**Product**
A three-axis sprue picker for an injection moulding machine. It stands on the press's fixed platen, takes the sprue from the open mould and drops it beside the press.

**Who needs it and why**
Moulders who now let sprues fall among the parts. We build about 200 a year and sell through dealers, who install the picker with hand tools and need spares from trade stock.

**Handling**
- Payload 3 kg; sprues about 6 mm thick where they are gripped, lying square to the platen.
- Fingertips reach 550 mm below the platen's top, and clear it by 50 mm when raised.
- Reach depth set by hand for each mould, over 400 mm.
- 100 mm of powered movement along the sprue; its place settable over 700 mm for mould thickness.
- 1500 mm of sideways travel in 2 s, with drop points programmable anywhere along it.
- Sprue tipped sideways by at least 80° before release.
- No more than 2.5 s in the open mould.

**Fits and supplies**
- Platen: M16 threads in two rows 144 mm apart, at 357, 427, 497 and 567 mm each side of centre.
- Press signals: EUROMAP 67, 50 pins.
- Tool flange: ISO 9409-1-25-4-M4, with vacuum for a customer's suction frame.
- 230 V single phase, 600 W continuous; air at 6 bar.

**Limits**
- 2.8 m long across the press; 1.45 m high above the platen.
- 300 kg complete.

**Safety and surroundings**
- If air or power fails, the arm must not fall into the mould and the sprue must stay gripped.
- Indoor moulding shop with oil mist and plastic dust.

**Design reasoning**

## What the arm has to carry

The arm hangs on everything else, so I start there. I estimate 8.3 kg for a middle stage, 4.4 kg for a lower arm with wrist and gripper, and 7.7 kg for the slide that carries them. With 3 kg of payload, 23.4 kg moves along the sprue. With about 40 kg of carriage and drive, 63 kg moves sideways.

The worst place is the arm set furthest out over the thickest mould, with the carriage at the far end of its travel.

## Straight axes instead of a swinging arm

A swinging arm that drops the sprue 1500 mm away needs a radius of at least 750 mm, and its whole pivot would have to shift 700 mm for mould thickness. Three straight axes keep these settings apart: a traverse beam across the press, a kick beam over the mould, and a vertical arm.

The traverse beam is a 200 x 100 x 6 steel tube. A pedestal with 6 mm sides carries it over 1187 mm. At the far end the carriage's middle is 603 mm past that support. Its 618 N bends the tube by 618 x 603³ / (3 x 210,000 x 6.0 million) = 0.04 mm. Twist and the pedestal's own overhang add to that.

The kick beam is an aluminium extrusion, 60 x 120 with 6 mm walls, 12 mm thick under the rails. The arm's 230 N, 0.98 m out, bends it by about 0.3 mm. Eight M8 screws into a steel nut bar and two dowels hold it on the carriage.

## Traverse: a servo on a fixed belt

Free drop points rule out an air cylinder that stops only at its ends. A 25 mm ball screw 1.7 m long may turn at about 1150 rpm before it whips, but with a 20 mm lead it would need at least 750 / 20 x 60 = 2250.

I use a fixed HTD 8M belt, 25 mm wide. Two idlers wrap it 222° round a 25-tooth pulley on the carriage. One turn is 200 mm, so 3000 rpm through a 10:1 reducer gives 1 m/s. The 400 W motor gives 1.27 x 10 x 0.9 / 0.0318 = 360 N. That accelerates 63 kg at 5.7 m/s², and 1500 mm takes about 1.9 s, because speed is held to 250 mm/s over the mould. Two 6005 bearings beside the pulley keep the belt's pull off the reducer.

Four size 20 ball blocks run on rails 152 mm apart. The overhanging arm and kick beam tip the carriage with about 315 N m, which puts some 2.4 kN on the two front blocks together.

## Kick: a short stroke that can be moved

One cylinder covering stroke and setting would need 800 mm of stroke and be over 1.6 m long extended. Instead a 25 mm cylinder works over 120 mm, and its clamp slides 780 mm along the lower rail. Both shock absorbers travel with the clamp, so the stroke stays as set.

The cylinder pushes when it strips the sprue: 491 mm² x 0.5 MPa = 245 N. Stopping 23.4 kg from 0.4 m/s within 12 mm puts about 400 N on the clamp, which holds about 3.4 kN by friction.

## Vertical: a telescope driven by air

This axis needs only a top and a set bottom, so air suits it. A single 600 mm stage would also fit under the height limit. At a piston speed of 0.9 m/s, though, it takes 2 x 0.67 s down and up, plus 0.75 s for two kicks and the grip: 2.1 s. In the telescope a belt doubles the piston's movement, and the same sequence takes 1.4 s, or 1.6 s with the drop slowed to spare the grip. That leaves more of the 2.5 s for valves and damping.

The 32 mm cylinder lifts with 691 mm² x 0.5 MPa = 345 N. It needs (8.3 + 2 x 7.4) x 9.81 = 227 N, because the lower arm counts twice.

Two M20 shock absorbers end the stroke. The upper one, which ends the drop, takes about 34 J: 15 J of motion, and 30 mm of push and weight. Over its 30 mm that is 1.1 kN on the sliding down stop, whose rail clamp holds 3.4 kN.

## Tipping and gripping

A 25 mm cylinder drives a rack and a 40-tooth, module 1 pinion: 206 N x 20 mm = 4.1 N m. The level sprue and hand need about 2.6 N m. A crank with the same 31.4 mm stroke would fall to 3.2 N m at its ends.

The jaws close across the sprue. Each finger presses with 2.5 N m / 48 mm = 52 N, and its 90° V holds the sprue against lifting with about 104 N for the pair. Along the sprue, friction alone holds about 44 N, so the fingers also have teeth.

## Pieces made for 200 a year

- **Beam, pedestal and foot:** S235 tube, bar and laser-cut plate, welded. Threads under the traverse rails are cut after welding, through tube wall and strip together.
- **Covers and boxes:** 1.5 and 2 mm DC01, laser cut and bent, then powder coated.
- **Kick beam, arm bracket, middle stage and lower arm:** 6063-T6 extrusions. Each has one section over its length, and the mill touches only seats, holes and windows. The kick rails' seats, shoulders and threads are cut in one holding.
- **Carriage plate, drive brackets and wrist housing:** 6061-T6, milled.
- **Shafts, rack and rail clamps:** C45, with 42CrMo4 for the loose jaws.

Rails, belts, cylinders, gripper, shock absorbers, reducer, servo and switchgear are bought, most of them from stock. Two are made to order: the arm cylinder has a stop tube, and the wrist cylinder a grooved rod end.

## Lines across three moving joints

Six valves and ten sensor inputs, one of them spare, would send sixteen leads along the traverse. An I/O board under the hood gathers them into one trunk, so the 70 mm chain holds four lines: trunk, motor, encoder and air. A 52 mm chain follows the kick, and a 38 mm chain leads into the hollow lower arm.

The control box hangs behind the beam. It has no fan: 45 W over about 0.36 m² of free surface, at 5.5 W/m²K, warms it by about 23 K. Servo drives commonly stand 55 °C, which allows 32 °C in the shop. The drive's limit and the hottest shop have to be settled before release, and the box enlarged if they clash.

## When air or power fails

Closed-centre valves shut both ports of the arm, kick and wrist cylinders. A check valve keeps the gripper's air. At the top of the stroke a spring-driven pin also locks the arm.

## Building and servicing

The pedestal is bolted to its foot, then the beam to the pedestal. Rails, belt, tray and box follow. The kick beam is bolted to the carriage plate from below before the plate goes on its blocks. The drive comes next, then the kick slide, the arm, the chains and the valves. The hood and the box's lid go on last. The hood lifts off while one corner panel stays with its cables.

## Check against the brief

- **Payload 3 kg:** met for lift (227 of 345 N) and wrist (2.6 of 4.1 N m) with the load centred in the fingers. Stripping is to be tested: a sprue that sticks harder than 44 N depends on the teeth. So is the grip when the loaded arm meets its down stop at full speed: 3 x (27 + 9.8) = 110 N, against 104 N before friction. The throttle on the arm cylinder's lower port must therefore be locked at a drop of 0.6 m/s at the piston: 3 x (12 + 9.8) = 65 N, for 0.2 s more in the mould. The wrist's rear bearing is a weak spot too: a stuck sprue pulled at 6 bar puts 295 x 83 / 28 = 870 N on it, about the static rating of a 6800. It must become a 6900 (1.27 kN), and the front 6801, which takes as much, a 6901 (1.46 kN), with seats and shaft to suit.
- **Reach:** met, 634 mm below the platen's top and 66 mm above it.
- **Depth setting:** met, 484 mm at the tool.
- **Movement along the sprue:** met, 120 mm, settable over 780 mm.
- **Sideways travel:** met, 1700 mm; 1500 mm in about 1.9 s on the estimated mass, to which a quarter more mass would add only 0.04 s. Drop points are programmable.
- **Tipping:** met, 90°.
- **Time in the mould:** to be tested; about 2.0 s at full stroke with acceleration and the slower drop, before valve lag and damping.
- **Size:** met, 2.65 m long from the foot's end to the beam's far cap and 1.28 m high.
- **Mass:** estimated at 249 kg, to be weighed.
- **Supplies:** to be tested in continuous running; 400 W at the motor's shaft and 72 W at 24 V leave 128 W for losses. Hard acceleration briefly draws more than 600 W. The air axes are sized at 5 bar, below the 6 bar supply.
- **Platen, press and tool interfaces:** met, with foot holes in rows 144 mm apart at 357, 427, 497 and 567 mm, a 50-pin EUROMAP 67 socket, and four M4 threads on a 25 mm circle; the tool plate has a plugged vacuum outlet.
- **Installation and spares:** hand tools are enough apart from lifting; spares from stock are missed for the two special cylinders, the I/O board and the wearing pieces we make ourselves, such as fingers, pulleys, rack and pinion. Stock parts for all of these would mean redrawing wrist, arm and drive, so I ask the buyer: would a kit of them on each dealer's shelf do?
- **Oil mist and dust:** to be tested. The blocks have wipers and the control box a foam seal, but the hood over valves and I/O board is vented, so the board must first get a protective lacquer.
- **Failure of air or power:** missed for the grip, and for the arm below the top; the arm's lock at the top is to be tested. Below the top only trapped air holds the arm, so a leak lets it sink slowly. The arm cylinder must get a spring-applied rod lock, rated to stop the arm and to hold its weight and the air trapped above the piston: 227 + 804 x 0.6 = 710 N. Closing at full drop, it would slow the fingers by 2 x 710 / (8.3 + 4 x 7.4) = 37 m/s² and load the grip with 3 x (37 + 9.8) = 140 N, so it must close after the shut valves have slowed the arm, and open only with air back under the piston. It takes the place of the stop tube, above the arm bracket, and if need be some of the 170 mm left under the height limit. The grip is missed too: only trapped air closes the jaws, so the gripper needs a closing spring that holds 3 kg by itself.

One point stays open. The arm has sensors only at its two ends, so a release height between them is timed, not measured. A second reed sensor must go on the arm cylinder for it, on the spare input.

The model below still has the arm without its rod lock and dropping at full speed, the small wrist bearings and a gripper without a spring. I won't release it for building until these and the open points above are put right.

design.py (build123d, millimetres) builds the pieces and their assembly, and ends with product, the parts list, where each made piece names the folder of its shop programs. Its other words: bodies: what moves as one, the first standing still; joins: how the copies of a body hold; joints: a tree, each at 0 in the pose drawn; stops: copies that meet at the end of a range; loops: pins that close a linkage; couples: gears, screws, belts and cables; followers: pushed along until they touch; cables: drawn only; order: each copy with the way it comes from, and how far; show: about six seconds of the product at work; stands: false if it is held, hung or bolted down; mounted: what a wall, door or bench holds; edge: stands at a table's edge; yearly: how many are made in a year; spec: the ratings, loads, sizes and flows of such a product; drives: what moves each axis; tools: tool points with their payload; unit: two parts of one bought reducer or screw; tolerances: datums, sizes and fits that matter, by piece. Part 1 of 4:

FILE: design.py
"""Three-axis sprue picker: servo traverse (x), air kick (y), telescopic air arm (z), air wrist and sprue gripper."""
from functools import cache
from math import acos, atan, ceil, cos, hypot, pi, radians, sin, sqrt, tan

from build123d import *


X, Y, Z = Vector(1, 0, 0), Vector(0, 1, 0), Vector(0, 0, 1)
ORIGIN, CUT = (0, 0, 0), Mode.SUBTRACT

# ---- Standards
PITCH = {3: 0.5, 4: 0.7, 5: 0.8, 6: 1, 8: 1.25, 10: 1.5, 16: 2}
CLEARANCE = {3: 3.4, 4: 4.5, 5: 5.5, 6: 6.6, 8: 9, 10: 11, 16: 17.5}
CAP_HEAD = {3: (5.5, 2.5), 4: (7, 3), 5: (8.5, 4), 6: (10, 5), 8: (13, 6), 10: (16, 8), 16: (24, 14)}  # ISO 4762: across, key
BEARINGS = {"6005": (25, 32, 47, 12), "6001": (12, 17.1, 28, 8), "688": (8, 10.6, 16, 5), "6801": (12, 14.9, 21, 5),
            "6800": (10, 12.9, 19, 5)}  # bore, race, outside, width
PRESS, LEAD_IN = 0.01, 0.5
EDGE_BREAK = 0.3  # x 45 degrees, on the open cut edges of pieces too large to tumble
SEATS = {name: round(sizes[2] - PRESS, 2) for name, sizes in BEARINGS.items()}  # tolerance M7
DOWEL_FITS = {4: (3.98, 4.03), 6: (5.98, 6.03), 8: (7.98, 8.03)}  # reamed for ISO 2338 pins: tight, sliding
RAIL_PITCH = 60
THREAD_POSITION = 0.2  # zone of the threads under a size 15 rail: of an M4's 0.5 of room it leaves 0.3 to the rail's own holes
RAILS = {20: (17.5, 5, 8.5), 15: (15, 4, 5.3)}  # HGR profile rail: height, screw, depth of its counterbore
BLOCKS = {20: (77.5, 44, 30, 6, 36, 32), 15: (61.4, 34, 28, 5, 26, 26)}  # HGH-CA block: length, width, height over the rail's seat, thread depth, holes along, across
NIPPLES = {20: (6, 11, 6), 15: (4, 5, 6)}  # a block's grease nipple: across, length, below the top
BLOCK_GRIP = {20: 8.5, 15: 9.5}  # under the head of a screw 14 long, which then ends 0.5 short of the thread's floor
HTD = {8: (2.2, 3.4, 5.0, 0.686), 5: (1.5, 2.1, 3.0, 0.572)}  # belt by pitch: back, tooth height, tooth width, pitch line over the land
NOSES = {25: (22, 1.5, 18, 27, 6), 32: (24, 2, 16, 32, 8)}  # by bore (25: ISO 6432, 32: MA series): thread, pitch, length, its nut's flats and height
ROD_END, ROD_PITCH, ROD_THREAD = 10, 1.25, 30
PORT, PORT_PITCH = 9.73, 0.907  # G1/8
SHOCKS = {20: (90, 30, 12, 16), 14: (62, 12, 8, 12)}  # by thread, pitch 1.5: body, stroke, cap length, cap across
CLINCH_HOLE = 5.4  # clinch nut M4
COVER_T, TRAY_T, LEDGE_T, POST_T, POST_R = 1.5, 2, 4, 6, 14

# ---- Foot plate, riser and pedestal
FOOT_L, FOOT_W, FOOT_T = 1190, 190, 20
FOOT_AT = Pos(12, 55, 0)
FOOT_ROWS, FOOT_FIRST, FOOT_PITCH, FOOT_HOLE = 144, 357, 70, 18  # M16 bolts into the press's platen
RISER_H, RIB_T, RIB_X, GUSSET_L, GUSSET_Y = 45, 12, 122, 325, 10
BASE_L, BASE_W, BASE_T = 376, 200, 20
BASE_Z = FOOT_T + RISER_H + BASE_T
PEDESTAL_AT = Pos(0, 0, BASE_Z + BASE_T)
SIDE_H, SIDE_T, SIDE_GAP = 276, 6, 108
SIDE_OUTLINE = [(-182, 0), (182, 0), (182, 98, 20), (166, 130, 60), (174, 190, 100), (196, SIDE_H), (-985, SIDE_H), (-983, 206), (-182, 123, 48)]
SOFFIT_PATH, SOFFIT_T = [(-976, SIDE_H), (-976, 211, 5), (-176, 128, 54), (-176, 0)], 4
WEB_X = 146
TOP_FROM, TOP_TO, TOP_T = -987, 200, 10
TOP_BOLT_X = (-968, -510, -52, 165)

# ---- Traverse beam
STRIP_W, STRIP_T = 25, 6
BEAM_L, BEAM_W, BEAM_H, BEAM_R, MITRE = 2280, 200, 100, 12, 12
BEAM_WALL = 6
BEAM_X = -812
BEAM_BOTTOM = BASE_Z + BASE_T + SIDE_H + TOP_T + STRIP_T
BEAM_TOP = BEAM_BOTTOM + BEAM_H
BEAM_AT = Pos(BEAM_X, 0, BEAM_BOTTOM + BEAM_H / 2)
SLOPE = tan(radians(MITRE))
RAIL_GAUGE, TRAVERSE_RAIL = 152, (2200, 20)  # rails: length, first hole
RAIL_Z = BEAM_TOP + STRIP_T
TONGUE_L, TONGUE_W, TONGUE_T = 32, 170, 5
CAP_PATH = [(-BEAM_H / 2 * SLOPE, -BEAM_H / 2), (66, -BEAM_H / 2, 16), (98, BEAM_H / 2, 20), (BEAM_H / 2 * SLOPE, BEAM_H / 2)]
BELT_W, ANCHOR_L, ANCHOR_W, ANCHOR_H, ANCHOR_EAR = 25, 56, 84, 14, 10
ANCHOR_SPAN, BELT_TAIL = 267 * 8, 22 * 8
ANCHOR_COVER_T = 5
TENSION_AT = Pos(300, 0, BEAM_TOP)
END_STOP_T, END_STOP_H, BUFFER_Z = 18, 54, 43.5
FLAG_L, FLAG_H, SENSOR_GAP, LIMIT_LEAD = 120, 8, 2, 3  # a limit flag begins so far past the range
TRAY_AT, TRAY_L, TRAY_W, TRAY_LIP = Pos(-1400, BEAM_W / 2, 340), 1200, 135, 95
BOX_AT, BOX_L, BOX_D, BOX_H = Pos(-440, BEAM_W / 2, 300), 450, 150, 300
BOX_RIM, LID_INSET, SEAL_T, SEAL_GAP = 24, 5, 3, 2  # the lid squeezes its seal by a third
HAN_FLANGE, HAN_HOLES, HAN_CUTOUT = (102, 57), (92, 42), (74, 48)  # EUROMAP 67: Han 50 D in a housing of size 32A
# What the box holds: place along it, width, depth, height
SWITCHGEAR = {"Breaker": (165, 36, 70, 85), "Contactor": (115, 45, 85, 78), "Safety relay": (70, 23, 110, 99),
              "Power supply": (25, 40, 110, 125), "Controller": (-70, 120, 50, 150), "Servo drive": (-165, 45, 130, 160)}

# ---- Carriage
CARRIAGE_Z, CARRIAGE_T = RAIL_Z + BLOCKS[20][2], 15
DECK = CARRIAGE_Z + CARRIAGE_T
CARRIAGE_AT = Pos(0, 0, CARRIAGE_Z)
TRAVERSE_RANGE = (-1680, 20)
BLOCK_X = (5, 175)
HOOD_LEFT, HOOD_RIGHT, HOOD_FRONT, HOOD_BACK, HOOD_H, HOOD_R, HOOD_SKIRT = -118, 225, -100, 290, 307, 65, 8
HOOD_AT = Pos(0, 0, CARRIAGE_Z - HOOD_SKIRT)
HOOD_PATH = [(HOOD_RIGHT, 0), (HOOD_RIGHT, HOOD_H, HOOD_R), (HOOD_LEFT, HOOD_H, HOOD_R), (HOOD_LEFT, 0)]
VENTS, VENT_PITCH, VENT_FIRST = 15, 16, -84
HANDLE_Y, HANDLE_Z, HANDLE_L, HANDLE_H = 220, 44, 96, 38
GROMMET_X, GROMMET_Z, GROMMET_D = -88, 205, 42
PANEL_RIGHT, PANEL_BACK, PANEL_H, SEAM = -58, -28, 235, 1  # the hood's corner, which stays on with the cables
GROMMET_AT = HOOD_AT * Pos(GROMMET_X, HOOD_FRONT, GROMMET_Z)
SWITCH_X, SWITCH_Z = 166, 90
PULLEY_TEETH, REDUCTION = 25, 10
IDLER_D, IDLER_W, IDLER_TRACK, IDLER_RIM, IDLER_X = 90, 33, 27, 3, 53  # they run on the belt's back, so are 1.4 times the pulley
PULLEY_R = PULLEY_TEETH * 8 / 2 / pi - HTD[8][3]
DRIVE_AT = Pos(72, 0, DECK + 90)  # the drive pulley's middle
BELT_SQUEEZE = 0.2  # the belt's tension presses its back onto the idlers
IDLER_Z = BEAM_TOP + ANCHOR_H + HTD[8][0] - BELT_SQUEEZE + IDLER_D / 2 - DRIVE_AT.position.Z
WRAP = pi + atan(IDLER_X / IDLER_Z) - acos((PULLEY_R + HTD[8][0] + IDLER_D / 2) / hypot(IDLER_X, IDLER_Z))  # round an idler; twice this round the pulley
PULLEY_W, PULLEY_BORE, PULLEY_PRESS, PULLEY_COLLAR, DRIVE_WINDOW = 28, 30, 0.04, 36, 208
SHAFT_KEY, PULLEY_KEY, PINION_KEY = (5, 9.3, 4, 5, 25), (8, 18.3, 11, 7, 22), (4, 7.8, 3.5, 4, 12)  # DIN 6885: width, floor in hub and shaft, height, length
BRACKET_FRONT, FLANGE_Y, SPIGOT_L, EAR_T, REDUCER_L, MOTOR_L = 20, 40, 5, 16, 78, 120
DRIVE_BEARINGS = (-BRACKET_FRONT - BEARINGS["6005"][3], FLANGE_Y - SPIGOT_L - BEARINGS["6005"][3])  # they take the belt's pull off the reducer
FLANGE, SPIGOT, BOLT_CIRCLE, SHAFT = 60, 50, 70, 14  # 60 mm servo flange
BOARD_AT, BOARD_W, BOARD_L, BOARD_T, BOARD_LIFT = Pos(165, 180, DECK), 74, 130, 1.6, 8
VALVES_AT, EJECTOR_AT = Pos(-40, 245, DECK), Pos(25, 150, DECK)
VALVE_X, VALVE_PORTS, MOTOR_PLUGS = (-38, -19, 0, 19, 38), (-22, -6), (72, 100)
VALVE_COILS, COIL_PITCH = (2, 2, 2, 1, 2, 1), 9  # arm, wrist, gripper, drop lock, kick, ejector; from output to output on the board

# ---- Kick beam
KICK_W, KICK_H, KICK_FRONT, KICK_BACK = 60, 120, -1293, 110
KICK_WALL, KICK_LAND, NUT_BAR_T = 6, 12, 10
DATUM_H, DATUM_W, RAIL_SEAT = 2, 4, 18  # each rail lies on a milled, unpainted seat against a shoulder
KICK_AT = Pos(-63, 0, DECK + KICK_H / 2)
BEAM_NOTCH = (KICK_AT.position.X - KICK_W / 2 - 2, KICK_AT.position.X + KICK_W / 2 + DATUM_H + 2,
              HOOD_SKIRT + CARRIAGE_T + KICK_H + 2)  # in the hood: left, right, top
KICK_GAUGE, KICK_RAIL, KICK_RAIL_Y = 90, (1164, 12), -1272
NOSE_Y, NOSE_W = -1275, 77.5  # the kick beam's cap: where it begins, inner width
NOSE_HALF = KICK_H / 2 + COVER_T + 0.3
NOSE_PATH = [(0, NOSE_HALF), (-116, NOSE_HALF, 26), (-76, -NOSE_HALF, 2), (0, -NOSE_HALF)]
SHELF_AT, SHELF_L, SHELF_W = KICK_AT * Pos(-KICK_W / 2, -102, -1), 958, 93
REGULATOR_AT = SHELF_AT * Pos(-72, 36, 0)
KICK_STROKE, KICK_SETTING = 120, 780  # the slide's stroke; how far the cylinder's clamp can be set along the rail
SLIDE_AT = KICK_AT * Pos(KICK_W / 2 + BLOCKS[15][2], -297, 0)
SLIDE_T, SLIDE_FRONT, SLIDE_BACK, SLIDE_H, SLIDE_BLOCKS = 15, -81, 65, 208, 66
CLAMP_L, CLAMP_Y, CLAMP_BACK, CLAMP_BODY, STOP_BACK, JAW_T, JAW_H = 30, -415, 17, 41, 21, 12.8, 36.2
RAIL_HOOK = [(-5.8, 6.2), (-5.8, 9.3), (-7.5, 9.3), (-7.5, 15.2), (7, 15.2), (7, JAW_H)]  # a clamp's fixed jaw, round a size 15 rail
KICK_ROD, KICK_SHOCK = (-39, -22), (-35, 35.5)  # from the lower rail's seat: up, outward
CLAMP_EAR = 10  # the cylinder's nose goes through it
LOCK_Y, LOCK_Z, LOCK_STROKE = -3, 88, 10

# ---- Telescopic arm
ARM_X, ARM_Y = 80, -310  # the seat of the front rail
BRACKET_AT, BRACKET_H = Pos(ARM_X, ARM_Y - BLOCKS[15][2], 520), 168
BRACKET_SECTION = [(-70, -40, 1), (-58, -40, 1), (-58, -14, 3), (16, -14, 3), (20, -28, 3), (90, -28, 10), (90, 20, 6), (77, 20, 2), (77, 31, 1),
                   (34, 31, 1),
                   (34, 22, 2), (19, 22, 1), (19, 0, 1), (-19, 0, 1), (-19, 16, 2), (-58, 16, 3), (-58, 48, 1), (-70, 48, 1)]
BRACKET_WEB, BRACKET_FOOT, BRACKET_BLOCKS = 14, 12, (32, 137)
RAM, DOWN_SHOCK, UP_SHOCK = (66, -4), (-37, 1), (32, -7)  # axes in the bracket's section
RAM_SEAT, RAM_BORE, RAM_SLOT, SHOCK_THREAD, SHOCK_SPACER = 8, 37, (10, 58), 30, 10
CYLINDERS = {"kick": (25, 30, 10, 220), "arm": (32, 36, 12, 752), "wrist": (25, 30, 10, 100)}  # bore, outside, rod, length
STOP_TUBE = 242  # in the arm's long barrel: it keeps the piston away from the rod's bush, and the dead room above it small
# Stops end the strokes before the pistons do: the kick uses 120 of 160, the arm 350 of 450, the wrist 31.4 of 40
STAGE_AT, STAGE_L, STAGE_LEFT, STAGE_RIGHT, STAGE_T = Pos(ARM_X, ARM_Y, 170), 920, -38, 30, 20
ARM_RAIL, ARM_RAIL_Z = (912, 15), 6
HEAD_T, HEAD_RIGHT, SOLE_T, STRIKER_T, STRIKER_L = 12, 85, 10, 12, 56
RISE, DROP, STOP_TRAVEL, STOP_Z = 30, 320, 242, 663
ARM_TEETH, ARM_BELT_W, ARM_PULLEY_W, ARM_CENTRES, YOKE_BASE = 24, 15, 17, 835, 34
YOKE_GAP, YOKE_SLOT = ARM_PULLEY_W + 2, 22
ARM_PULLEY_R = ARM_TEETH * 5 / 2 / pi - HTD[5][3]
LOOP_X, LOOP_Y = 55.5, 23  # the belt's middle, from the front rail's seat
GRIP_W, GRIP_L, GRIP_T, GRIP_Z = 43, 40, 8, (481.5, 641.5)
LOWER_AT, LOWER_L, LOWER_W, LOWER_T = Pos(ARM_X, ARM_Y + STAGE_T + BLOCKS[15][2], 170), 808, 40, 26
LOWER_BLOCKS, LINK_T = (390, 730), 5
LOWER_WINDOWS = {-1: (246, 326), 1: (120, 190)}  # where the tubes come out, by side
CATCH_T, CATCH_L, CATCH_RAMP = 10, 34, 30

# ---- Wrist and gripper
WRIST_TOP, WRIST_TILT, PINION_TEETH, RACK_W, RACK_H, RACK_Y, WRIST_ROD_X = 75, 27, 40, 16, 25, 17.9, -36
BACKLASH, RACK_FIRST, RACK_GAPS, RACK_FOOT, RACK_TOP = 0.1, -8 * pi, 15, -27, 24
WRIST_RANGE = (-WRIST_TILT, 90 - WRIST_TILT)
RACK_RANGE = [radians(a) * PINION_TEETH / 2 for a in WRIST_RANGE]
ROD_NECK, ROD_HEAD, ROD_FLOAT = 7, 4, 0.5  # the wrist rod's grooved end floats in a T-slot of the rack
TAP_ROOM, WRIST_BOSS, WRIST_NOSE_OUT = 6.5, 10, 8
WRIST_FOOT = [(-56, -48, 12), (28, -48, 12)]
WRIST_AT = LOWER_AT * Pos(0, 0, -WRIST_TOP)
HAND_AT = WRIST_AT * Rot(0, WRIST_TILT, 0)
WRIST_COVER_T, REAR_SEAT, PINION_W = 9, 28, 14
HUB_T, HUB_D, HUB_CIRCLE, HUB_BORE, HUB_RECESS = 10, 31.5, 25, 16, 4  # tool flange ISO 9409-1-25-4-M4
TOOL_T, TOOL_PILOT = 15, 3
TOOL_AT = HAND_AT * Pos(0, -HUB_T, 0)
GRIPPER_W, GRIPPER_T, GRIPPER_TOP, GRIPPER_FOOT = 52, 40, 14, -42  # sized for the rated load, it stands out from under the sole plate
GRIPPER_AT = TOOL_AT * Pos(0, TOOL_PILOT - TOOL_T - GRIPPER_T / 2, 0)
GRIPPER_PORTS = [(GRIPPER_W / 2, 10, -14), (GRIPPER_W / 2, 2, 0)]
VACUUM_PORT, VACUUM_OUTLET = (GRIPPER_W / 2, TOOL_PILOT - TOOL_T / 2, -12), (15, TOOL_PILOT - TOOL_T / 2, GRIPPER_FOOT)
JAW_OPEN, JAW_X, JAW_Z, JAW_W, JAW_HALF = 20, 14, -35, 14, 4  # the jaws close across the sprue, which lies along y
FINGER_W, FINGER_L, VEE_Z, VEE_DEPTH = 20, 54, -48, 2.5

# ---- Cable chains: pitch, width, height, links, crossbars a link
CHAINS = {"traverse": (40, 70, 28, 31, 2), "kick": (40, 52, 25, 32, 1), "arm": (33, 38, 24, 26, 1)}
CHAIN_BODIES = {"traverse": ("base", "carriage"), "kick": ("carriage", "slide"), "arm": ("slide", "lower arm")}  # what carries each end
CHAIN_FOOT, CHAIN_HOLES, CHAIN_SOLE, CHAIN_BEND = 56, (20, 48), 3, 42


# ======== Patterns and places

def both(half):
    return (-half, half)


def grid(xs, ys, zs):
    xs, ys, zs = ([v] if isinstance(v, (int, float)) else v for v in (xs, ys, zs))
    return [(x, y, z) for x in xs for y in ys for z in zs]


def row(first, pitch, count):
    return [first + pitch * k for k in range(count)]


def on(place, points):
    """Points of a piece, as they lie in the product."""
    return [tuple((place * Pos(*p)).position) for p in points]


def on_each(places, points):
    return [p for place in places for p in on(place, points)]


def into(place, points):
    """Points of the product, as they lie in a piece."""
    return on(place.inverse(), points)


def moved(points, by):
    return [tuple(Vector(p) + by) for p in points]


def frame(at, z_dir, x_dir=None):
    return Location(Plane(origin=at, x_dir=x_dir, z_dir=z_dir))


def rail_holes(length, first):
    return grid(row(first, RAIL_PITCH, int((length - first - 10) // RAIL_PITCH) + 1), 0, 0)


def block_holes(size):
    _, _, height, _, along, across = BLOCKS[size]
    return grid(both(along / 2), both(across / 2), height)


ENDS = [Pos(BEAM_X, 0, 0) * Rot(0, 0, turn) for turn in (0, 180)]
CAPS = [end * Pos(BEAM_L / 2, 0, BEAM_AT.position.Z) for end in ENDS]
TONGUE_Z = BEAM_H / 2 - COVER_T - TONGUE_T / 2
TONGUES = [cap * Pos(z * SLOPE, 0, z) for cap in CAPS for z in both(TONGUE_Z)]
ANCHORS = [end * Pos(ANCHOR_SPAN / 2, 0, BEAM_TOP) for end in ENDS]
END_STOPS = [Pos(0, -RAIL_GAUGE / 2, BEAM_TOP) * end * Pos(TRAVERSE_RAIL[0] / 2 + 2, 0, 0) for end in ENDS]
SENSORS = [Pos(x, y, BEAM_TOP) for x, y in ((72, -52), (112, 52))]  # home and limit, each over a lane of its own
FLAGS = [SENSORS[0], *[SENSORS[1] * Pos(end + side * (LIMIT_LEAD + FLAG_L / 2), 0, 0) for end, side in zip(TRAVERSE_RANGE, both(1))]]
TRAVERSE_RAILS = [Pos(BEAM_X - TRAVERSE_RAIL[0] / 2, y, RAIL_Z) for y in both(RAIL_GAUGE / 2)]
TRAVERSE_BLOCKS = [Pos(x, y, RAIL_Z) * Rot(0, 0, turn) for x, turn in zip(BLOCK_X, (0, 180)) for y in both(RAIL_GAUGE / 2)]
BOX_END = BOX_L / 2
LID_Y = BOX_D + SEAL_GAP
GLANDS = [BOX_AT * frame((side * BOX_END, y, z), X * side) for side, y, z in ((-1, 35, 105), (-1, 70, 105), (-1, 105, 105), (1, 105, -115), (-1, 105, -115))]
INLET_AT, SERVICE_AT = TRAY_AT * frame((TRAY_L / 2 - 30, TRAY_W, 45), Y), TRAY_AT * Pos(420, TRAY_W, 38)
SOCKET_AT, PENDANT_AT = BOX_AT * frame((BOX_END, 105, 15), X, Z), BOX_AT * frame((BOX_END, 50, 65), X)
MAIN_SWITCH_AT = BOX_AT * frame((BOX_END, 105, -68), X, Z)
# Earth points of box, lid and beam
EARTHS = [BOX_AT * frame(p, way) for p, way in (((190, TRAY_T, -118), Y), ((120, LID_Y, -75), -Y), ((100, 0, 119), Y))]
PLUG_AT = frame((20, 240, 18), -X)
BUTTON_AT = BOX_AT * frame((-70, LID_Y + TRAY_T, 0), Y)
UNITS = {name: BOX_AT * Pos(x, TRAY_T, -15) for name, (x, *_) in SWITCHGEAR.items()}
AXIS_AT = DRIVE_AT * frame(ORIGIN, Y, X)  # the drive's pieces are built about z, which points to the motor
MOTOR_AT = AXIS_AT * Pos(0, 0, FLANGE_Y + REDUCER_L)
IDLERS = [DRIVE_AT * frame((x, 0, IDLER_Z), Y, X) for x in both(IDLER_X)]
NIP_GUARDS = [Pos(DRIVE_AT.position.X, 0, CARRIAGE_Z) * Rot(0, 0, turn) * Pos(DRIVE_WINDOW / 2, 0, 0) for turn in (0, 180)]
HOSE_SLOT, HOSE_SLOT_AT = (46, 16), HOOD_AT * frame((HOOD_LEFT + COVER_T - TRAY_T, -61, 106), X, Y)
SWITCH_AT = Pos(SWITCH_X, HOOD_FRONT + 30, DECK)
KICK_RAILS = [KICK_AT * frame((KICK_W / 2, KICK_RAIL_Y, z), X, Y) for z in both(KICK_GAUGE / 2)]
KICK_DATUMS = [z - 7.5 for z in both(KICK_GAUGE / 2)]
KICK_BLOCKS = [SLIDE_AT * frame(p, X, Y * -p[1]) for p in grid(-BLOCKS[15][2], both(-SLIDE_BLOCKS / 2), both(KICK_GAUGE / 2))]
NOSE_AT = KICK_AT * Pos(-KICK_W / 2, NOSE_Y, 0)
CLAMP_AT = KICK_RAILS[0] * Pos(CLAMP_Y - KICK_RAIL_Y, 0, 0)
KICK_CYLINDER_AT = CLAMP_AT * frame((-CLAMP_L / 2, *KICK_ROD), X, -Z - Y * 0.3)
LUG_AT, LUG_T = SLIDE_AT * Pos(0, -45, KICK_ROD[0] - KICK_GAUGE / 2), 16
LUG_REACH = LUG_AT.position.Y - KICK_CYLINDER_AT.position.Y
HOLDER_AT, HOLDER_H, HOLDER_Z, STOP_BAR_T = Pos(-38, -185, CLAMP_AT.position.Z - CLAMP_BACK - CLAMP_BODY), 36, 22, 10
LOCK_AT = SLIDE_AT * frame((0, LOCK_Y, LOCK_Z), X, Z)
POST_AT = SLIDE_AT * Pos(0, 50, 70)
POST_PATH = [(0, 0), (0, 78, POST_R), (-77, 78, POST_R), (-77, 257)]
POST_BACK, POST_FRONT, POST_FLANGE = 21, -17 - POST_R - POST_T, 28
POST_SLOT, POST_SLOT_AT = (25, 44), POST_AT * frame((POST_PATH[-1][0] - POST_T, 2.5, 146), X, Y)
SPARE_PLUG_AT = frame((237, -400, 616), (1, -2, -4))
NIPPLE_AT = POST_AT * Pos(-36, -8, POST_PATH[1][1]) * Rot(0, 0, -50)
LEDGE_AT = POST_AT * Pos(POST_PATH[-1][0] - POST_T, 0, 122)
ARM_CYLINDER_AT = BRACKET_AT * frame((*RAM, RAM_SEAT), -Z, -Y)
ARM_REACH = ARM_CYLINDER_AT.position.Z - STAGE_AT.position.Z
ARM_BLOCKS = [BRACKET_AT * frame((0, BLOCKS[15][2], z), -Y, -Z) for z in BRACKET_BLOCKS]
ARM_RAILS = [STAGE_AT * frame((0, 0, ARM_RAIL_Z + ARM_RAIL[0]), -Y, -Z), STAGE_AT * frame((0, STAGE_T, ARM_RAIL_Z), Y, Z)]
REAR_BLOCKS = [LOWER_AT * frame((0, -BLOCKS[15][2], z), Y, Z) for z in LOWER_BLOCKS]
STOP_AT = STAGE_AT * frame((0, 0, STOP_Z), -Y, -Z)
STRIP_AT = BRACKET_AT * Pos(-23, -BRACKET_WEB, BRACKET_H)
# Wherever the down stop is set, it ends its stroke in front of this sensor
DOWN_SENSOR_AT = frame((STRIP_AT.position.X, ARM_Y - JAW_H - 1.5, STOP_AT.position.Z + STOP_TRAVEL - DROP - 8), -Y, Z)
STRIKER_AT = STAGE_AT * Pos(STAGE_RIGHT, STAGE_T / 2, 284)
CATCH_AT = Pos(ARM_X + STAGE_LEFT, ARM_Y + STAGE_T / 2, LOCK_AT.position.Z + 5.5 - RISE)
YOKES = [STAGE_AT * Pos(LOOP_X, LOOP_Y, YOKE_BASE) * Rot(180, 0, 0), STAGE_AT * Pos(LOOP_X, LOOP_Y, YOKE_BASE + ARM_CENTRES)]
SHEAVES = [frame(yoke.position, X, Y) for yoke in YOKES]
GRIPS = [STAGE_AT * frame((LOOP_X, LOOP_Y - side * ARM_PULLEY_R, z), Y * side, X) for side, z in zip((1, -1), GRIP_Z)]
LINK_AT = Pos(ARM_X, LOWER_AT.position.Y, GRIPS[1].position.Z)
WRIST_CYLINDER_AT = WRIST_AT * frame((WRIST_ROD_X, RACK_Y, WRIST_TOP + WRIST_NOSE_OUT), -Z, -X)
SPINDLE_AT = HAND_AT * frame(ORIGIN, Y, X)
JAWS = [GRIPPER_AT * Rot(0, 0, turn) * Pos(0, JAW_X, JAW_Z) for turn in both(90)]
SPRUE_SENSOR_AT = JAWS[1] * frame((0, VEE_DEPTH + 0.5 - JAW_X, VEE_Z), Y)  # with no sprue it looks through the other finger's hole
BARRELS = {"kick": KICK_CYLINDER_AT, "arm": ARM_CYLINDER_AT, "wrist": WRIST_CYLINDER_AT}
# Piston rods: length behind the rod end, the rod end's length, how far its start stands out as drawn
PISTONS = {"kick": (261, ROD_THREAD, LUG_REACH - ROD_THREAD / 2), "arm": (966, ROD_THREAD, ARM_REACH + (SOLE_T - ROD_THREAD) / 2),
           "wrist": (110, 2 * ROD_HEAD + 1, WRIST_TOP + WRIST_NOSE_OUT - RACK_TOP - 1)}
BUNDLE_TIES = [frame(p, way) for p, way in (((8, -292, 792), (2, -9, -3)), ((19, -366, 739), (1, -7, -7)), ((31, -393, 655), (2, 1, -11)))]
TIES = [ARM_CYLINDER_AT * Pos(0, 0, -z) * Rot(0, 0, turn) for z, turn in ((199, 50), (309, 44), (417, 37), (529, 30), (627, 20))]


def port_at(name, rear, turn):
    """A throttle on a cylinder's port, its tube socket turned so far from the rod's direction."""
    _, outside, _, length = CYLINDERS[name]
    return BARRELS[name] * frame((outside / 2 - 1.5, 0, 12 - length if rear else -11), X, Z) * Rot(0, 0, turn)


THROTTLES = [port_at("kick", 0, 0), port_at("kick", 1, -30), port_at("arm", 0, -110), port_at("arm", 1, 0)]
ELBOWS = [port_at("wrist", 0, 165), port_at("wrist", 1, 180)]
VACUUM_AT = TOOL_AT * frame(VACUUM_PORT, X)
# Each reed switch lies where the piston's magnet ends its stroke
REEDS = [BARRELS[name] * Pos(0, 0, -z) * Rot(0, 0, turn) for name, z, turn in
         (("kick", 60, 180), ("kick", 180, 180), ("wrist", 35, -75), ("arm", 640, 205))]
SMALL_SHOCKS = [CLAMP_AT * frame((SLIDE_AT.position.Y + SLIDE_FRONT - SHOCKS[14][2] - CLAMP_Y, *KICK_SHOCK), X),
                HOLDER_AT * frame((0, LUG_AT.position.Y + LUG_T / 2 + KICK_STROKE + SHOCKS[14][2] - HOLDER_AT.position.Y, HOLDER_Z), -Y)]
LARGE_SHOCKS = [BRACKET_AT * Pos(*DOWN_SHOCK, STOP_AT.position.Z - CLAMP_L / 2 + STOP_TRAVEL - DROP - SHOCKS[20][2] - BRACKET_AT.position.Z),
                BRACKET_AT * frame((*UP_SHOCK, STRIKER_AT.position.Z + RISE + SHOCKS[20][2] - BRACKET_AT.position.Z), -Z)]

# Each chain starts at its fixed pin along x and bends toward z; its moving pin as drawn
CHAIN_START = {"traverse": TRAY_AT * frame((470, 60, TRAY_T + CHAINS["traverse"][2] / 2), Z, -X),
               "kick": SHELF_AT * frame((-30, -60, CHAINS["kick"][2] / 2), Z, -Y),
               "arm": POST_AT * frame((POST_PATH[-1][0] + CHAINS["arm"][2] / 2, 3, 227), X, Z)}
CHAIN_END = {"traverse": frame((-124, CHAIN_START["traverse"].position.Y, CARRIAGE_Z - CHAINS["traverse"][2] / 2), -Z, X),
             "kick": frame((CHAIN_START["kick"].position.X, -335, LEDGE_AT.position.Z + CHAINS["kick"][2] / 2), Z, Y),
             "arm": frame((ARM_X + sum(CHAIN_HOLES) / 2, CHAIN_START["arm"].position.Y, LOWER_AT.position.Z + LOWER_L + CHAINS["arm"][2] / 2), Z, -X)}


def start_holes(name):
    return on(CHAIN_START[name], grid([-x for x in CHAIN_HOLES], 0, -CHAINS[name][2] / 2))


def end_holes(name):
    return on(CHAIN_END[name], grid(CHAIN_HOLES, 0, -CHAINS[name][2] / 2))


# Screw patterns, each on the face where its two pieces meet, in the coordinates of the piece it is named for
BASE_HOLES = grid((-153, 0, 153), both(80), 0)
TOP_HOLES = grid(TOP_BOLT_X, both(RAIL_GAUGE / 2), 0)
TONGUE_HOLES = grid(18, both(75), 0)
ANCHOR_HOLES = grid(0, both(35), 0)
ANCHOR_COVER_HOLES = grid(both(18), both(21), 0)
TENSION_HOLES = grid(8, both(20), 0)
DRAW_HOLES = grid(0, both(32), 5)
END_STOP_HOLES = grid(8, both(8), 0)
FLAG_HOLES = grid(both(45), 0, 0)
TRAY_HOLES = grid(row(-480, 260, 5), 0, 118)
SERVICE_HOLES = grid(both(40), 0, both(26))
BOX_HOLES = grid((-180, 0, 180), 0, 118)
LID_HOLES = grid((-212, -70, 70, 212), BOX_D, both(137)) + grid(both(212), BOX_D, 0)
SOCKET_HOLES = grid(both(HAN_HOLES[0] / 2), both(HAN_HOLES[1] / 2), 0)
FLANGE_HOLES = grid(both(BOLT_CIRCLE / sqrt(8)), both(BOLT_CIRCLE / sqrt(8)), 0)
AXLE_HOLES = grid(both(IDLER_X), BRACKET_FRONT, IDLER_Z)
EAR_HOLES, EAR_DOWELS = (grid(both(x), (BRACKET_FRONT + FLANGE_Y) / 2, DECK - DRIVE_AT.position.Z) for x in (88, 68))
BOARD_HOLES = grid(both(BOARD_W / 2 - 5), both(BOARD_L / 2 - 5), 0)
TRUNK_SOCKET, SENSOR_SOCKETS = (-6, -54), grid(29, row(-50.4, 11.2, 10), 0)
VALVE_SOCKETS = grid(-29, [54.5 - COIL_PITCH * (sum(VALVE_COILS[:k]) + coils / 2) for k, coils in enumerate(VALVE_COILS)], 0)
VALVE_HOLES = grid(both(55), 0, 0)
EJECTOR_HOLES = grid(0, both(33), 0)
SWITCH_FOOT_HOLES = grid(both(9), 18, 0)
SWITCH_HOLES = grid(both(10), 0, SWITCH_Z - HOOD_SKIRT - CARRIAGE_T)
HOOD_BACK_HOLES = grid((-70, 180), HOOD_BACK - COVER_T, HOOD_SKIRT + CARRIAGE_T / 2)
HOOD_SIDE_HOLES = grid(HOOD_LEFT + COVER_T, (0, 250), HOOD_SKIRT + CARRIAGE_T / 2)
PANEL_SIDE_HOLES = grid(HOOD_LEFT + COVER_T, (-57, -36), HOOD_SKIRT + CARRIAGE_T / 2)
PANEL_FRONT_HOLES = grid(-103, HOOD_FRONT + TRAY_T, HOOD_SKIRT + CARRIAGE_T / 2)
SENSOR_HOLES = [(at.position.X, at.position.Y, 0) for at in SENSORS]
GUARD_HOLES = grid(14, both(18), 0)
KICK_HOLES = grid((-13, 7), (-86, -50, 60, 96), -KICK_H / 2)
KICK_DOWELS = grid(-3, (-68, 78), -KICK_H / 2)
CLAMP_STOPS = grid(-4, (CLAMP_Y + CLAMP_L / 2 + 5, CLAMP_Y - CLAMP_L / 2 - 5 - KICK_SETTING), -KICK_H / 2)
NOSE_HOLES = grid(0, -9, (32, -42))
SHELF_HOLES = grid(0, row(-39, -220, 5), -16)
REGULATOR_HOLES = grid(0, both(13), 0)
HOLDER_HOLES = grid(both(13), 0, 0)
JAW_HOLES = grid(both(8), 7, 20.5)
CLAMP_HOLES = grid(both(8), -CLAMP_BACK - CLAMP_BODY, 6)
LUG_HOLES = grid(0, 0, both(9))
POST_HOLES = grid(0, (-10, 7), 22)
LEDGE_HOLES = grid(0, (-4, 10), -22)
BRACKET_HOLES = grid(-70, (-33, 40), (12, 88, 160))
STAGE_HOLES = grid((-31, 23), STAGE_T / 2, 0)
SOLE_HOLES = STAGE_HOLES + [(10, STAGE_T / 2, 0)]
SPARE_HOLE = [(-31, 35, HEAD_T)]
STRIP_HOLES = grid(0, 0, (-10, -26))
STRIKER_HOLES, STRIKER_DOWELS = (grid(0, 0, (-z, z - STRIKER_L)) for z in (7, 19))
CATCH_HOLES = grid(0, 0, (10, 26))
YOKE_HOLES = grid(0, both(12), YOKE_BASE)
GRIP_HOLES = grid(both(15), both(12), -HTD[5][0])
LINK_HOLES = grid(14, 0, both(12))
WRIST_HOLES = grid((-50, 20), LOWER_T, (-30, 35))
WRIST_DOWELS = [(-32, LOWER_T, RACK_FOOT + RACK_RANGE[0] - 3), (-25, LOWER_T, RACK_TOP + RACK_RANGE[1] + 3)]  # they also stop the rack
SPLICE_HOLES = grid(both(13), LOWER_T, (90, 115))
HUB_HOLES, HUB_DOWEL = grid(both(HUB_CIRCLE / sqrt(8)), 0, both(HUB_CIRCLE / sqrt(8))), [(0, 0, -HUB_CIRCLE / 2)]
GRIPPER_HOLES, GRIPPER_DOWELS = (grid(both(x), GRIPPER_T / 2, -22) for x in (21, 8))
FINGER_HOLES = grid(0, -JAW_HALF, (-16, -25))


def unit_holes(name):
    return grid(0, 0, both(SWITCHGEAR[name][3] / 2 + 8))


UNIT_HOLES = [hole for name, at in UNITS.items() for hole in on(at, unit_holes(name))]


# ======== Features

def bar(xs, ys, zs, mode=Mode.ADD):
    with Locations(tuple(sum(span) / 2 for span in (xs, ys, zs))):
        Box(*(abs(b - a) for a, b in (xs, ys, zs)), mode=mode)


def rods(points, way, d, length, mode=Mode.ADD):
    with Locations(*[frame(p, way) for p in points]):
        Cylinder(d / 2, length, align=(Align.CENTER, Align.CENTER, Align.MIN), mode=mode)


def drill(points, way, d, depth, blind=False):
    """Holes that run along way; a blind one ends in the drill's point."""
    rods(points, way, d, depth, CUT)
    if blind:
        with Locations(*[frame(p, way) for p in moved(points, way * depth)]):
            Cone(d / 2, 0, d / 2 / tan(radians(59)), align=(Align.CENTER, Align.CENTER, Align.MIN), mode=CUT)


def tap(points, way, m, depth, pitch=None):
    """Blind threads, drilled three pitches deeper."""
    pitch = pitch or PITCH[m]
    drill(points, way, round(m - pitch + 0.01, 1), depth + 3 * pitch, blind=True)
    drill(points, way, m, depth)


def ream(points, way, d, depth):
    """Blind dowel holes, drilled 0.5 deeper."""
    drill(points, way, round(d - 0.2, 1), depth + 0.5, blind=True)
    drill(points, way, d, depth)


def lead_in(points, way, d):
    with Locations(*[frame(p, way) for p in points]):
        Cone(d / 2 + LEAD_IN, d / 2 - LEAD_IN, 2 * LEAD_IN, align=(Align.CENTER, Align.CENTER, Align.MIN), mode=CUT)


def counterbore(points, way, m, through, sink):
    """Clearance holes from the joint face along way, the heads sunk at the far side."""
    drill(points, way, CLEARANCE[m], through)
    drill(moved(points, way * (through - sink)), way, ceil(CAP_HEAD[m][0] + 1), sink)


def outline(corners, plane=Plane.XY):
    """A face from corners (x, y) or (x, y, radius)."""
    points, ends = [Vector(*c[:2]) for c in corners], []
    for k, (p, corner) in enumerate(zip(points, corners)):
        a, b = (points[k - 1] - p).normalized(), (points[(k + 1) % len(points)] - p).normalized()
        if len(corner) == 2:
            ends.append((p,))
            continue
        half, r = acos(a.dot(b)) / 2, corner[2]
        ends.append((p + a * (r / tan(half)), p + (a + b).normalized() * (r / sin(half) - r), p + b * (r / tan(half))))
    edges = []
    for before, here in zip(ends[-1:] + ends, ends):
        if (here[0] - before[-1]).length > 1e-6:
            edges.append(Edge.make_line(before[-1], here[0]))
        if len(here) == 3:
            edges.append(Edge.make_three_point_arc(*here))
    return plane * Face(Wire(edges))


def oblong(xs, ys, r=0, plane=Plane.XY):
    return outline([(x, y, r) if r else (x, y) for x, y in ((xs[0], ys[0]), (xs[1], ys[0]), (xs[1], ys[1]), (xs[0], ys[1]))], plane)


def keyseat(key, z, plane=Plane.YZ):
    width, _, floor, height, length = key
    extrude(oblong(both(width / 2), (z - length / 2, z + length / 2), width / 2, plane.offset(floor)), height, dir=plane.z_dir, mode=CUT)


def opening(size, plane, grown=0):
    """A way for tubes through a sheet."""
    return oblong(both(size[0] / 2 + grown), both(size[1] / 2 + grown), 6 + grown, plane)


def folded(path, t, plane):
    """The section of a bent sheet. It lies to the left of path, whose bends are (x, y, inside radius)."""
    points = [Vector(*c[:2]) for c in path]
    lefts = [Z.cross(b - a).normalized() for a, b in zip(points, points[1:])]
    near, far = [], []
    for p, corner, a, b in zip(points, path, lefts[:1] + lefts, lefts + lefts[-1:]):
        q, turns_left = p + (a + b) * (t / (1 + a.dot(b))), a.cross(b).Z > 0
        near.append((p.X, p.Y, *[r + t * turns_left for r in corner[2:]]))
        far.append((q.X, q.Y, *[r + t * (not turns_left) for r in corner[2:]]))
    return outline(near + far[::-1], plane)


def cheek(path, plane):
    """The flat end that closes a wrap."""
    return outline([(*c[:2], *[r + COVER_T for r in c[2:]]) for c in path], plane)


def turned(profile):
    """The half section (radius, z) of a round piece."""
    return outline(profile, Plane.XZ)


def hexagon(flats, z=0):
    return outline([(flats / sqrt(3) * cos(k * pi / 3), flats / sqrt(3) * sin(k * pi / 3)) for k in range(6)], Plane.XY.offset(z))


def at_y(y):
    """The plane y, drawn in x and z."""
    return Plane.XZ.offset(-y)


def tooth(pitch, at, along, out):
    """The corners of a belt tooth that stands at a point of the land."""
    _, height, width, _ = HTD[pitch]
    spot = lambda s, h, *r: (at[0] + along[0] * s + out[0] * h, at[1] + along[1] * s + out[1] * h, *r)
    return [spot(-width / 2, 0), spot(-width / 2, height, width / 2), spot(width / 2, height, width / 2), spot(width / 2, 0)]


def pulley_section(pitch, teeth, radius):
    _, height, width, _ = HTD[pitch]
    half, floor = width / 2 + 0.15, radius - height - 0.2
    rim = sqrt(radius ** 2 - half ** 2)
    groove = [(rim, -half, 0.4), (floor, -half, half), (floor, half, half), (rim, half, 0.4)]
    return outline([(x * cos(a) - y * sin(a), x * sin(a) + y * cos(a), r) for a in row(0, 2 * pi / teeth, teeth) for x, y, r in groove])


# ======== Foot plate, riser and pedestal: two weldments

def make_foot_plate():
    with BuildPart() as p:
        bar(both(FOOT_L / 2), both(FOOT_W / 2), (0, FOOT_T))
        drill(grid([side * x for side in (1, -1) for x in row(FOOT_FIRST, FOOT_PITCH, 4)], both(FOOT_ROWS / 2), 0), Z, FOOT_HOLE, FOOT_T)
    return p.part


def make_riser_rib():
    with BuildPart() as p:
        extrude(outline([(-32, 0), (92, 0), (92, RISER_H), (-92, RISER_H), (-92, RISER_H - 8)], Plane.YZ), RIB_T / 2, both=True)
    return p.part


def make_riser_gusset():
    with BuildPart() as p:
        extrude(outline([(0, 0), (GUSSET_L, 0), (GUSSET_L, 6), (BASE_L / 2 - RIB_X - RIB_T / 2, RISER_H), (0, RISER_H)], Plane.XZ), RIB_T / 2, both=True)
    return p.part


def make_riser_plate():
    with BuildPart() as p:
        bar(both(BASE_L / 2), both(BASE_W / 2), (-BASE_T, 0))
        drill(BASE_HOLES, -Z, 16, BASE_T)
    return p.part


def make_pedestal_base():
    with BuildPart() as p:
        bar(both(BASE_L / 2), both(BASE_W / 2), (0, BASE_T))
        drill(BASE_HOLES, Z, CLEARANCE[16], BASE_T)
    return p.part


def make_pedestal_side():
    with BuildPart() as p:
        extrude(outline(SIDE_OUTLINE, Plane.XZ), SIDE_T / 2, both=True)
    return p.part


def make_pedestal_web():
    with BuildPart() as p:
        bar((0, SIDE_T), both(SIDE_GAP / 2), (0, SIDE_H))
        drill([(0, 0, 60)], X, 24, SIDE_T)  # vents the box section
    return p.part


def make_pedestal_soffit():
    with BuildPart() as p:
        extrude(folded(SOFFIT_PATH, SOFFIT_T, Plane.XZ), SIDE_GAP / 2, both=True)
    return p.part


def make_pedestal_top():
    with BuildPart() as p:
        extrude(oblong((TOP_FROM, TOP_TO), both(BEAM_W / 2), 4), TOP_T, dir=Z)
        for x in row(-930, 270, 4):
            extrude(oblong((x, x + 230), both(38), 20), TOP_T, dir=Z, mode=CUT)
        drill(TOP_HOLES, Z, CLEARANCE[10], TOP_T)
    return p.part


# ======== Traverse beam

def make_traverse_beam():
    end, rise = BEAM_L / 2, BEAM_H / 2
    with BuildPart() as p:
        extrude(oblong(both(BEAM_W / 2), both(rise), BEAM_R, Plane.YZ), end + rise, both=True)
        extrude(oblong(both(BEAM_W / 2 - BEAM_WALL), both(rise - BEAM_WALL), BEAM_R - BEAM_WALL, Plane.YZ), end + rise, both=True, mode=CUT)
        mitres = [(side * (end + z * SLOPE), z) for side, z in ((-1, -rise), (1, -rise), (1, rise), (-1, rise))]
        extrude(outline(mitres, Plane.XZ), BEAM_W, both=True, mode=Mode.INTERSECT)
        drill(into(BEAM_AT, moved(on_each(TRAVERSE_RAILS, rail_holes(*TRAVERSE_RAIL)), -Z * STRIP_T) + on_each(FLAGS, FLAG_HOLES)), -Z, 5, BEAM_WALL)
        drill(into(BEAM_AT, on_each(ANCHORS, ANCHOR_HOLES) + on_each(END_STOPS, END_STOP_HOLES) + on(TENSION_AT, TENSION_HOLES)), -Z, 6, BEAM_WALL)
        drill(into(BEAM_AT, moved(TOP_HOLES, Z * BEAM_BOTTOM)), Z, 10, BEAM_WALL)
        drill(into(BEAM_AT, on(TRAY_AT, TRAY_HOLES) + on(BOX_AT, BOX_HOLES)), -Y, 6, BEAM_WALL)
        drill(into(BEAM_AT, [EARTHS[2].position]), -Y, 4, BEAM_WALL)
    return p.part


def make_rail_strip():
    with BuildPart() as p:
        bar((0, TRAVERSE_RAIL[0]), both(STRIP_W / 2), (-STRIP_T, 0))
        drill(rail_holes(*TRAVERSE_RAIL), -Z, 5, STRIP_T)
    return p.part


def make_beam_pad():
    with BuildPart() as p:
        bar((TOP_FROM, TOP_TO), both(STRIP_W / 2), (-STRIP_T, 0))
        drill(grid(TOP_BOLT_X, 0, 0), -Z, 10, STRIP_T)
    return p.part


def make_cap_tongue():
    half = TONGUE_T / 2
    with BuildPart() as p:
        extrude(outline([(-half * SLOPE, -half), (TONGUE_L, -half), (TONGUE_L, half), (half * SLOPE, half)], Plane.XZ), TONGUE_W / 2, both=True)
        drill(moved(TONGUE_HOLES, Z * half), -Z, 5, TONGUE_T)
    return p.part


def make_cap_wrap():
    with BuildPart() as p:
        extrude(folded([(CAP_PATH[0][0] + 0.4, CAP_PATH[0][1])] + CAP_PATH[1:], COVER_T, Plane.XZ), BEAM_W / 2 - COVER_T, both=True)
        for side in (1, -1):
            drill(moved(TONGUE_HOLES, Vector(SLOPE, 0, 1) * side * TONGUE_Z), Z * side, 6, TONGUE_T)
    return p.part


def make_cap_cheek():
    with BuildPart() as p:
        extrude(cheek(CAP_PATH, Plane.XZ), COVER_T / 2, both=True)
    return p.part


def make_belt_anchor():
    _, height, width, _ = HTD[8]
    with BuildPart() as p:
        bar(both(ANCHOR_L / 2), both(ANCHOR_W / 2), (0, ANCHOR_EAR))
        bar(both(ANCHOR_L / 2), both(ANCHOR_L / 2), (0, ANCHOR_H + 1))
        bar(both(ANCHOR_L / 2), both(BELT_W / 2 + 0.1), (ANCHOR_H, ANCHOR_H + 1), CUT)
        with BuildSketch(Plane.XY.offset(ANCHOR_H - height - 0.2)):  # HTD 8M teeth
            with GridLocations(8, 0, 7, 1):
                SlotCenterToCenter(BELT_W, width + 0.4, rotation=90)
        extrude(amount=ANCHOR_H, mode=CUT)
        with BuildSketch():  # the slots let the anchor be drawn along
            with Locations(*ANCHOR_HOLES):
                SlotCenterToCenter(10, CLEARANCE[6])
        extrude(amount=ANCHOR_EAR, mode=CUT)
        drill(ANCHOR_COVER_HOLES, Z, 5, ANCHOR_H + 1)
        tap(moved(DRAW_HOLES, X * ANCHOR_L / 2), -X, 5, 15)
    return p.part


def make_anchor_cover():
    with BuildPart() as p:
        extrude(oblong(both(ANCHOR_L / 2), both(ANCHOR_L / 2 + 1), 2), ANCHOR_COVER_T, dir=Z)
        drill(ANCHOR_COVER_HOLES, Z, CLEARANCE[5], ANCHOR_COVER_T)
    return p.part


def make_tension_block():
    with BuildPart() as p:
        bar((0, 16), both(40), (0, 10))
        drill(TENSION_HOLES, Z, CLEARANCE[6], 10)
        drill(DRAW_HOLES, X, CLEARANCE[5], 16)
    return p.part


def make_end_stop():
    with BuildPart() as p:
        extrude(outline([(0, 0), (32, 0), (32, 20), (END_STOP_T, 20), (END_STOP_T, END_STOP_H), (0, END_STOP_H)], Plane.XZ), 14, both=True)
        drill(END_STOP_HOLES, Z, CLEARANCE[6], END_STOP_H)
        drill([(0, 0, BUFFER_Z)], X, 6, END_STOP_T)
    return p.part


def make_sensor_flag():
    with BuildPart() as p:
        bar(both(FLAG_L / 2), both(8), (0, FLAG_H))
        counterbore(FLAG_HOLES, Z, 5, FLAG_H, 5)
    return p.part


def make_chain_tray():
    with BuildPart() as p:
        extrude(folded([(0, 132), (0, 0, TRAY_T), (TRAY_W, 0, TRAY_T), (TRAY_W, TRAY_LIP)], TRAY_T, Plane.YZ), TRAY_L / 2, both=True)
        drill(TRAY_HOLES, Y, 7, TRAY_T)
        drill(into(TRAY_AT, start_holes("traverse")), -Z, CLINCH_HOLE, TRAY_T)
        drill(into(TRAY_AT, on(SERVICE_AT, SERVICE_HOLES)), -Y, CLINCH_HOLE, TRAY_T)
        drill(into(TRAY_AT, [INLET_AT.position]), -Y, 16.5, TRAY_T)
    return p.part

def make_control_box():
    """Back and ends; the shell is welded round them, and the back is bedded on the beam with sealant."""
    front, top = BOX_D - TRAY_T, BOX_H / 2 - TRAY_T
    with BuildPart() as p:
        extrude(folded([(-BOX_END, front), (-BOX_END, 0, TRAY_T), (BOX_END, 0, TRAY_T), (BOX_END, front)], TRAY_T, Plane.XY), top, both=True)
        fillet(p.edges().filter_by(Axis.X).group_by(Axis.Y)[-1], TRAY_T)
        drill(BOX_HOLES, Y, 7, TRAY_T)
        drill(into(BOX_AT, UNIT_HOLES), -Y, CLINCH_HOLE, TRAY_T)
        drill(into(BOX_AT, [EARTHS[0].position]), -Y, 4, TRAY_T)
        drill(into(BOX_AT, [EARTHS[2].position]), Y, 18, TRAY_T)  # the beam is earthed through it
        for at in GLANDS + [PENDANT_AT]:
            drill(into(BOX_AT, [at.position]), -Plane(at).z_dir, 16.5, TRAY_T)
        drill(into(BOX_AT, [MAIN_SWITCH_AT.position]), -X, 22.5, TRAY_T)
        drill(into(BOX_AT, on(SOCKET_AT, SOCKET_HOLES)), -X, CLINCH_HOLE, TRAY_T)
        extrude(oblong(both(HAN_CUTOUT[0] / 2), both(HAN_CUTOUT[1] / 2), 3, Plane(BOX_AT.inverse() * SOCKET_AT)), TRAY_T, dir=-X, mode=CUT)
    return p.part


def box_face(inset, y):
    return oblong(both(BOX_END - inset), both(BOX_H / 2 - inset), 4, at_y(y))


def make_box_shell():
    """Floor, rim and roof."""
    with BuildPart() as p:
        extrude(folded([(0, -BOX_H / 2), (BOX_D, -BOX_H / 2, TRAY_T), (BOX_D, BOX_H / 2, TRAY_T), (0, BOX_H / 2)], TRAY_T, Plane.YZ), BOX_END, both=True)
        extrude(box_face(BOX_RIM, BOX_D), TRAY_T, dir=-Y, mode=CUT)
        drill(LID_HOLES, -Y, CLINCH_HOLE, TRAY_T)
    return p.part


def make_lid_seal():
    with BuildPart() as p:
        extrude(box_face(LID_INSET, BOX_D) - box_face(BOX_RIM, BOX_D), SEAL_T, dir=Y)
        drill(LID_HOLES, Y, 5, SEAL_T)
    return p.part


def make_box_lid():
    with BuildPart() as p:
        extrude(box_face(LID_INSET, LID_Y), TRAY_T, dir=Y)
        drill(LID_HOLES, Y, 5, SEAL_GAP + TRAY_T)
        drill(into(BOX_AT, [BUTTON_AT.position]), -Y, 22.5, TRAY_T)
        drill(into(BOX_AT, [EARTHS[1].position]), Y, 4, TRAY_T)
    return p.part


# ======== Carriage and traverse drive

def make_carriage_plate():
    x = DRIVE_AT.position.X
    with BuildPart() as p:
        extrude(oblong((HOOD_LEFT + COVER_T, HOOD_RIGHT - COVER_T - 0.5), (HOOD_FRONT + COVER_T + 0.5, HOOD_BACK - COVER_T), 4), CARRIAGE_T, dir=Z)
        extrude(oblong((x - DRIVE_WINDOW / 2, x + DRIVE_WINDOW / 2), both(BRACKET_FRONT - 0.5), 6.5), CARRIAGE_T, dir=Z, mode=CUT)  # the idlers reach down to the belt
        extrude(oblong((-56, 0), (128, 192), 12), CARRIAGE_T, dir=Z, mode=CUT)  # cable way from the chain
        counterbore(into(CARRIAGE_AT, on_each(TRAVERSE_BLOCKS, block_holes(20))), Z, 5, CARRIAGE_T, CARRIAGE_T - BLOCK_GRIP[20])
        drill(into(CARRIAGE_AT, on(KICK_AT, KICK_HOLES)), -Z, CLEARANCE[8], CARRIAGE_T)
        drill(into(CARRIAGE_AT, on(KICK_AT, KICK_DOWELS)), -Z, DOWEL_FITS[8][0], CARRIAGE_T)
        drill(into(CARRIAGE_AT, on(DRIVE_AT, EAR_HOLES)), -Z, 8, CARRIAGE_T)
        drill(into(CARRIAGE_AT, on(DRIVE_AT, EAR_DOWELS)), -Z, DOWEL_FITS[6][0], CARRIAGE_T)
        drill(into(CARRIAGE_AT, on(VALVES_AT, VALVE_HOLES) + on(EJECTOR_AT, EJECTOR_HOLES) + on(SWITCH_AT, SWITCH_FOOT_HOLES)), -Z, 4, CARRIAGE_T)
        drill(into(CARRIAGE_AT, end_holes("traverse") + on_each(NIP_GUARDS, GUARD_HOLES)), Z, 4, CARRIAGE_T)
        tap(into(CARRIAGE_AT, on(BOARD_AT, BOARD_HOLES)), -Z, 3, 8)
        drill(SENSOR_HOLES, Z, 12, CARRIAGE_T)  # M12 x 1
        tap(into(CARRIAGE_AT, on(HOOD_AT, HOOD_BACK_HOLES)), -Y, 4, 9)
        tap(into(CARRIAGE_AT, on(HOOD_AT, HOOD_SIDE_HOLES + PANEL_SIDE_HOLES)), X, 4, 9)
        tap(into(CARRIAGE_AT, on(HOOD_AT, PANEL_FRONT_HOLES)), Y, 4, 9)
    return p.part


def drive_seats(side, depth):
    """For a bearing of the pulley shaft and the pilots of both idler axles."""
    middle, axles, way = [(0, side * BRACKET_FRONT, 0)], [(x, side * y, z) for x, y, z in AXLE_HOLES], Y * side
    for points, d, deep in ((middle, SEATS["6005"], depth), (axles, 12, 6)):
        drill(points, way, d, deep)
        lead_in(points, way, d)


def make_motor_bracket():
    deck, thick = EAR_HOLES[0][2], FLANGE_Y - BRACKET_FRONT
    half = [(100, deck), (100, deck + EAR_T), (74, deck + EAR_T, 8), (40, 38, 8)]
    with BuildPart() as p:
        extrude(outline(half + [(-x, *rest) for x, *rest in half[::-1]], at_y(BRACKET_FRONT)), thick, dir=Y)
        drive_seats(1, thick)
        drill([(0, FLANGE_Y, 0)], -Y, SPIGOT, SPIGOT_L + 0.5)
        lead_in([(0, FLANGE_Y, 0)], -Y, SPIGOT)
        drill([(x, BRACKET_FRONT, z) for x, z, _ in FLANGE_HOLES], Y, CLEARANCE[5], thick)
        drill(AXLE_HOLES, Y, 8, thick)
        drill(EAR_HOLES, Z, CLEARANCE[8], EAR_T)
        ream(EAR_DOWELS, Z, DOWEL_FITS[6][1], 10)
    return p.part


def make_bearing_plate():
    """It stands on the idler axles and carries the pulley shaft's outer bearing."""
    thick, half = FLANGE_Y - BRACKET_FRONT, [(IDLER_X + 13, IDLER_Z - 9, 4), (IDLER_X + 13, IDLER_Z + 12, 8), (26, 33, 16)]
    with BuildPart() as p:
        extrude(outline(half + [(-x, *rest) for x, *rest in half[::-1]], at_y(-BRACKET_FRONT)), thick, dir=-Y)
        drive_seats(-1, BEARINGS["6005"][3] + 0.2)
        drill([(0, -BRACKET_FRONT, 0)], -Y, 42, thick)
        drill(AXLE_HOLES, -Y, CLEARANCE[8], BRACKET_FRONT + FLANGE_Y)
    return p.part


def make_pulley_shaft():
    """Hollow, for the reducer's shaft."""
    (front, rear), width = DRIVE_BEARINGS, BEARINGS["6005"][3]
    journal, seat, collar, half = (BEARINGS["6005"][0] + PRESS) / 2, (PULLEY_BORE + PULLEY_PRESS) / 2, PULLEY_COLLAR / 2, PULLEY_W / 2
    end = rear + width
    outside = [(journal - LEAD_IN, front), (journal, front + LEAD_IN), (journal, front + width), (seat - LEAD_IN, front + width), (seat, front + width + 2),
               (seat, half), (collar, half), (collar, half + 4), (15, half + 4), (15, rear), (journal, rear), (journal, end - LEAD_IN), (journal - LEAD_IN, end)]
    with BuildPart() as p:
        revolve(turned(outside + [(SHAFT / 2 + LEAD_IN, end), (SHAFT / 2, end - LEAD_IN), (SHAFT / 2, -half), (10, -half), (10, front)]))
        bar((0, SHAFT_KEY[1]), both(SHAFT_KEY[0] / 2), (-half, end), CUT)  # DIN 6885 keyway
        keyseat(PULLEY_KEY, 0, Plane.YZ.rotated((0, 0, 180)))
    return p.part


def make_drive_pulley():
    with BuildPart() as p:
        extrude(pulley_section(8, PULLEY_TEETH, PULLEY_R), PULLEY_W / 2, both=True)
        drill([(0, 0, PULLEY_W / 2)], -Z, PULLEY_BORE, PULLEY_W)
        lead_in([(0, 0, PULLEY_W / 2)], -Z, PULLEY_BORE)
        bar((0, PULLEY_KEY[1]), both(PULLEY_KEY[0] / 2), both(PULLEY_W), CUT)  # DIN 6885 keyway
    return p.part


def ring(bore, outside, length):
    with BuildPart() as p:
        revolve(oblong((bore / 2, outside / 2), (0, length), plane=Plane.XZ))
    return p.part


def bearing_bore(name, half, shoulder):
    """The bore of a wheel with a bearing at each side, from +z to -z."""
    outside, width = SEATS[name], BEARINGS[name][3]
    side = [(outside / 2 + LEAD_IN, half), (outside / 2, half - LEAD_IN), (outside / 2, half - width), (shoulder / 2, half - width)]
    return side + [(r, -z) for r, z in side[::-1]]
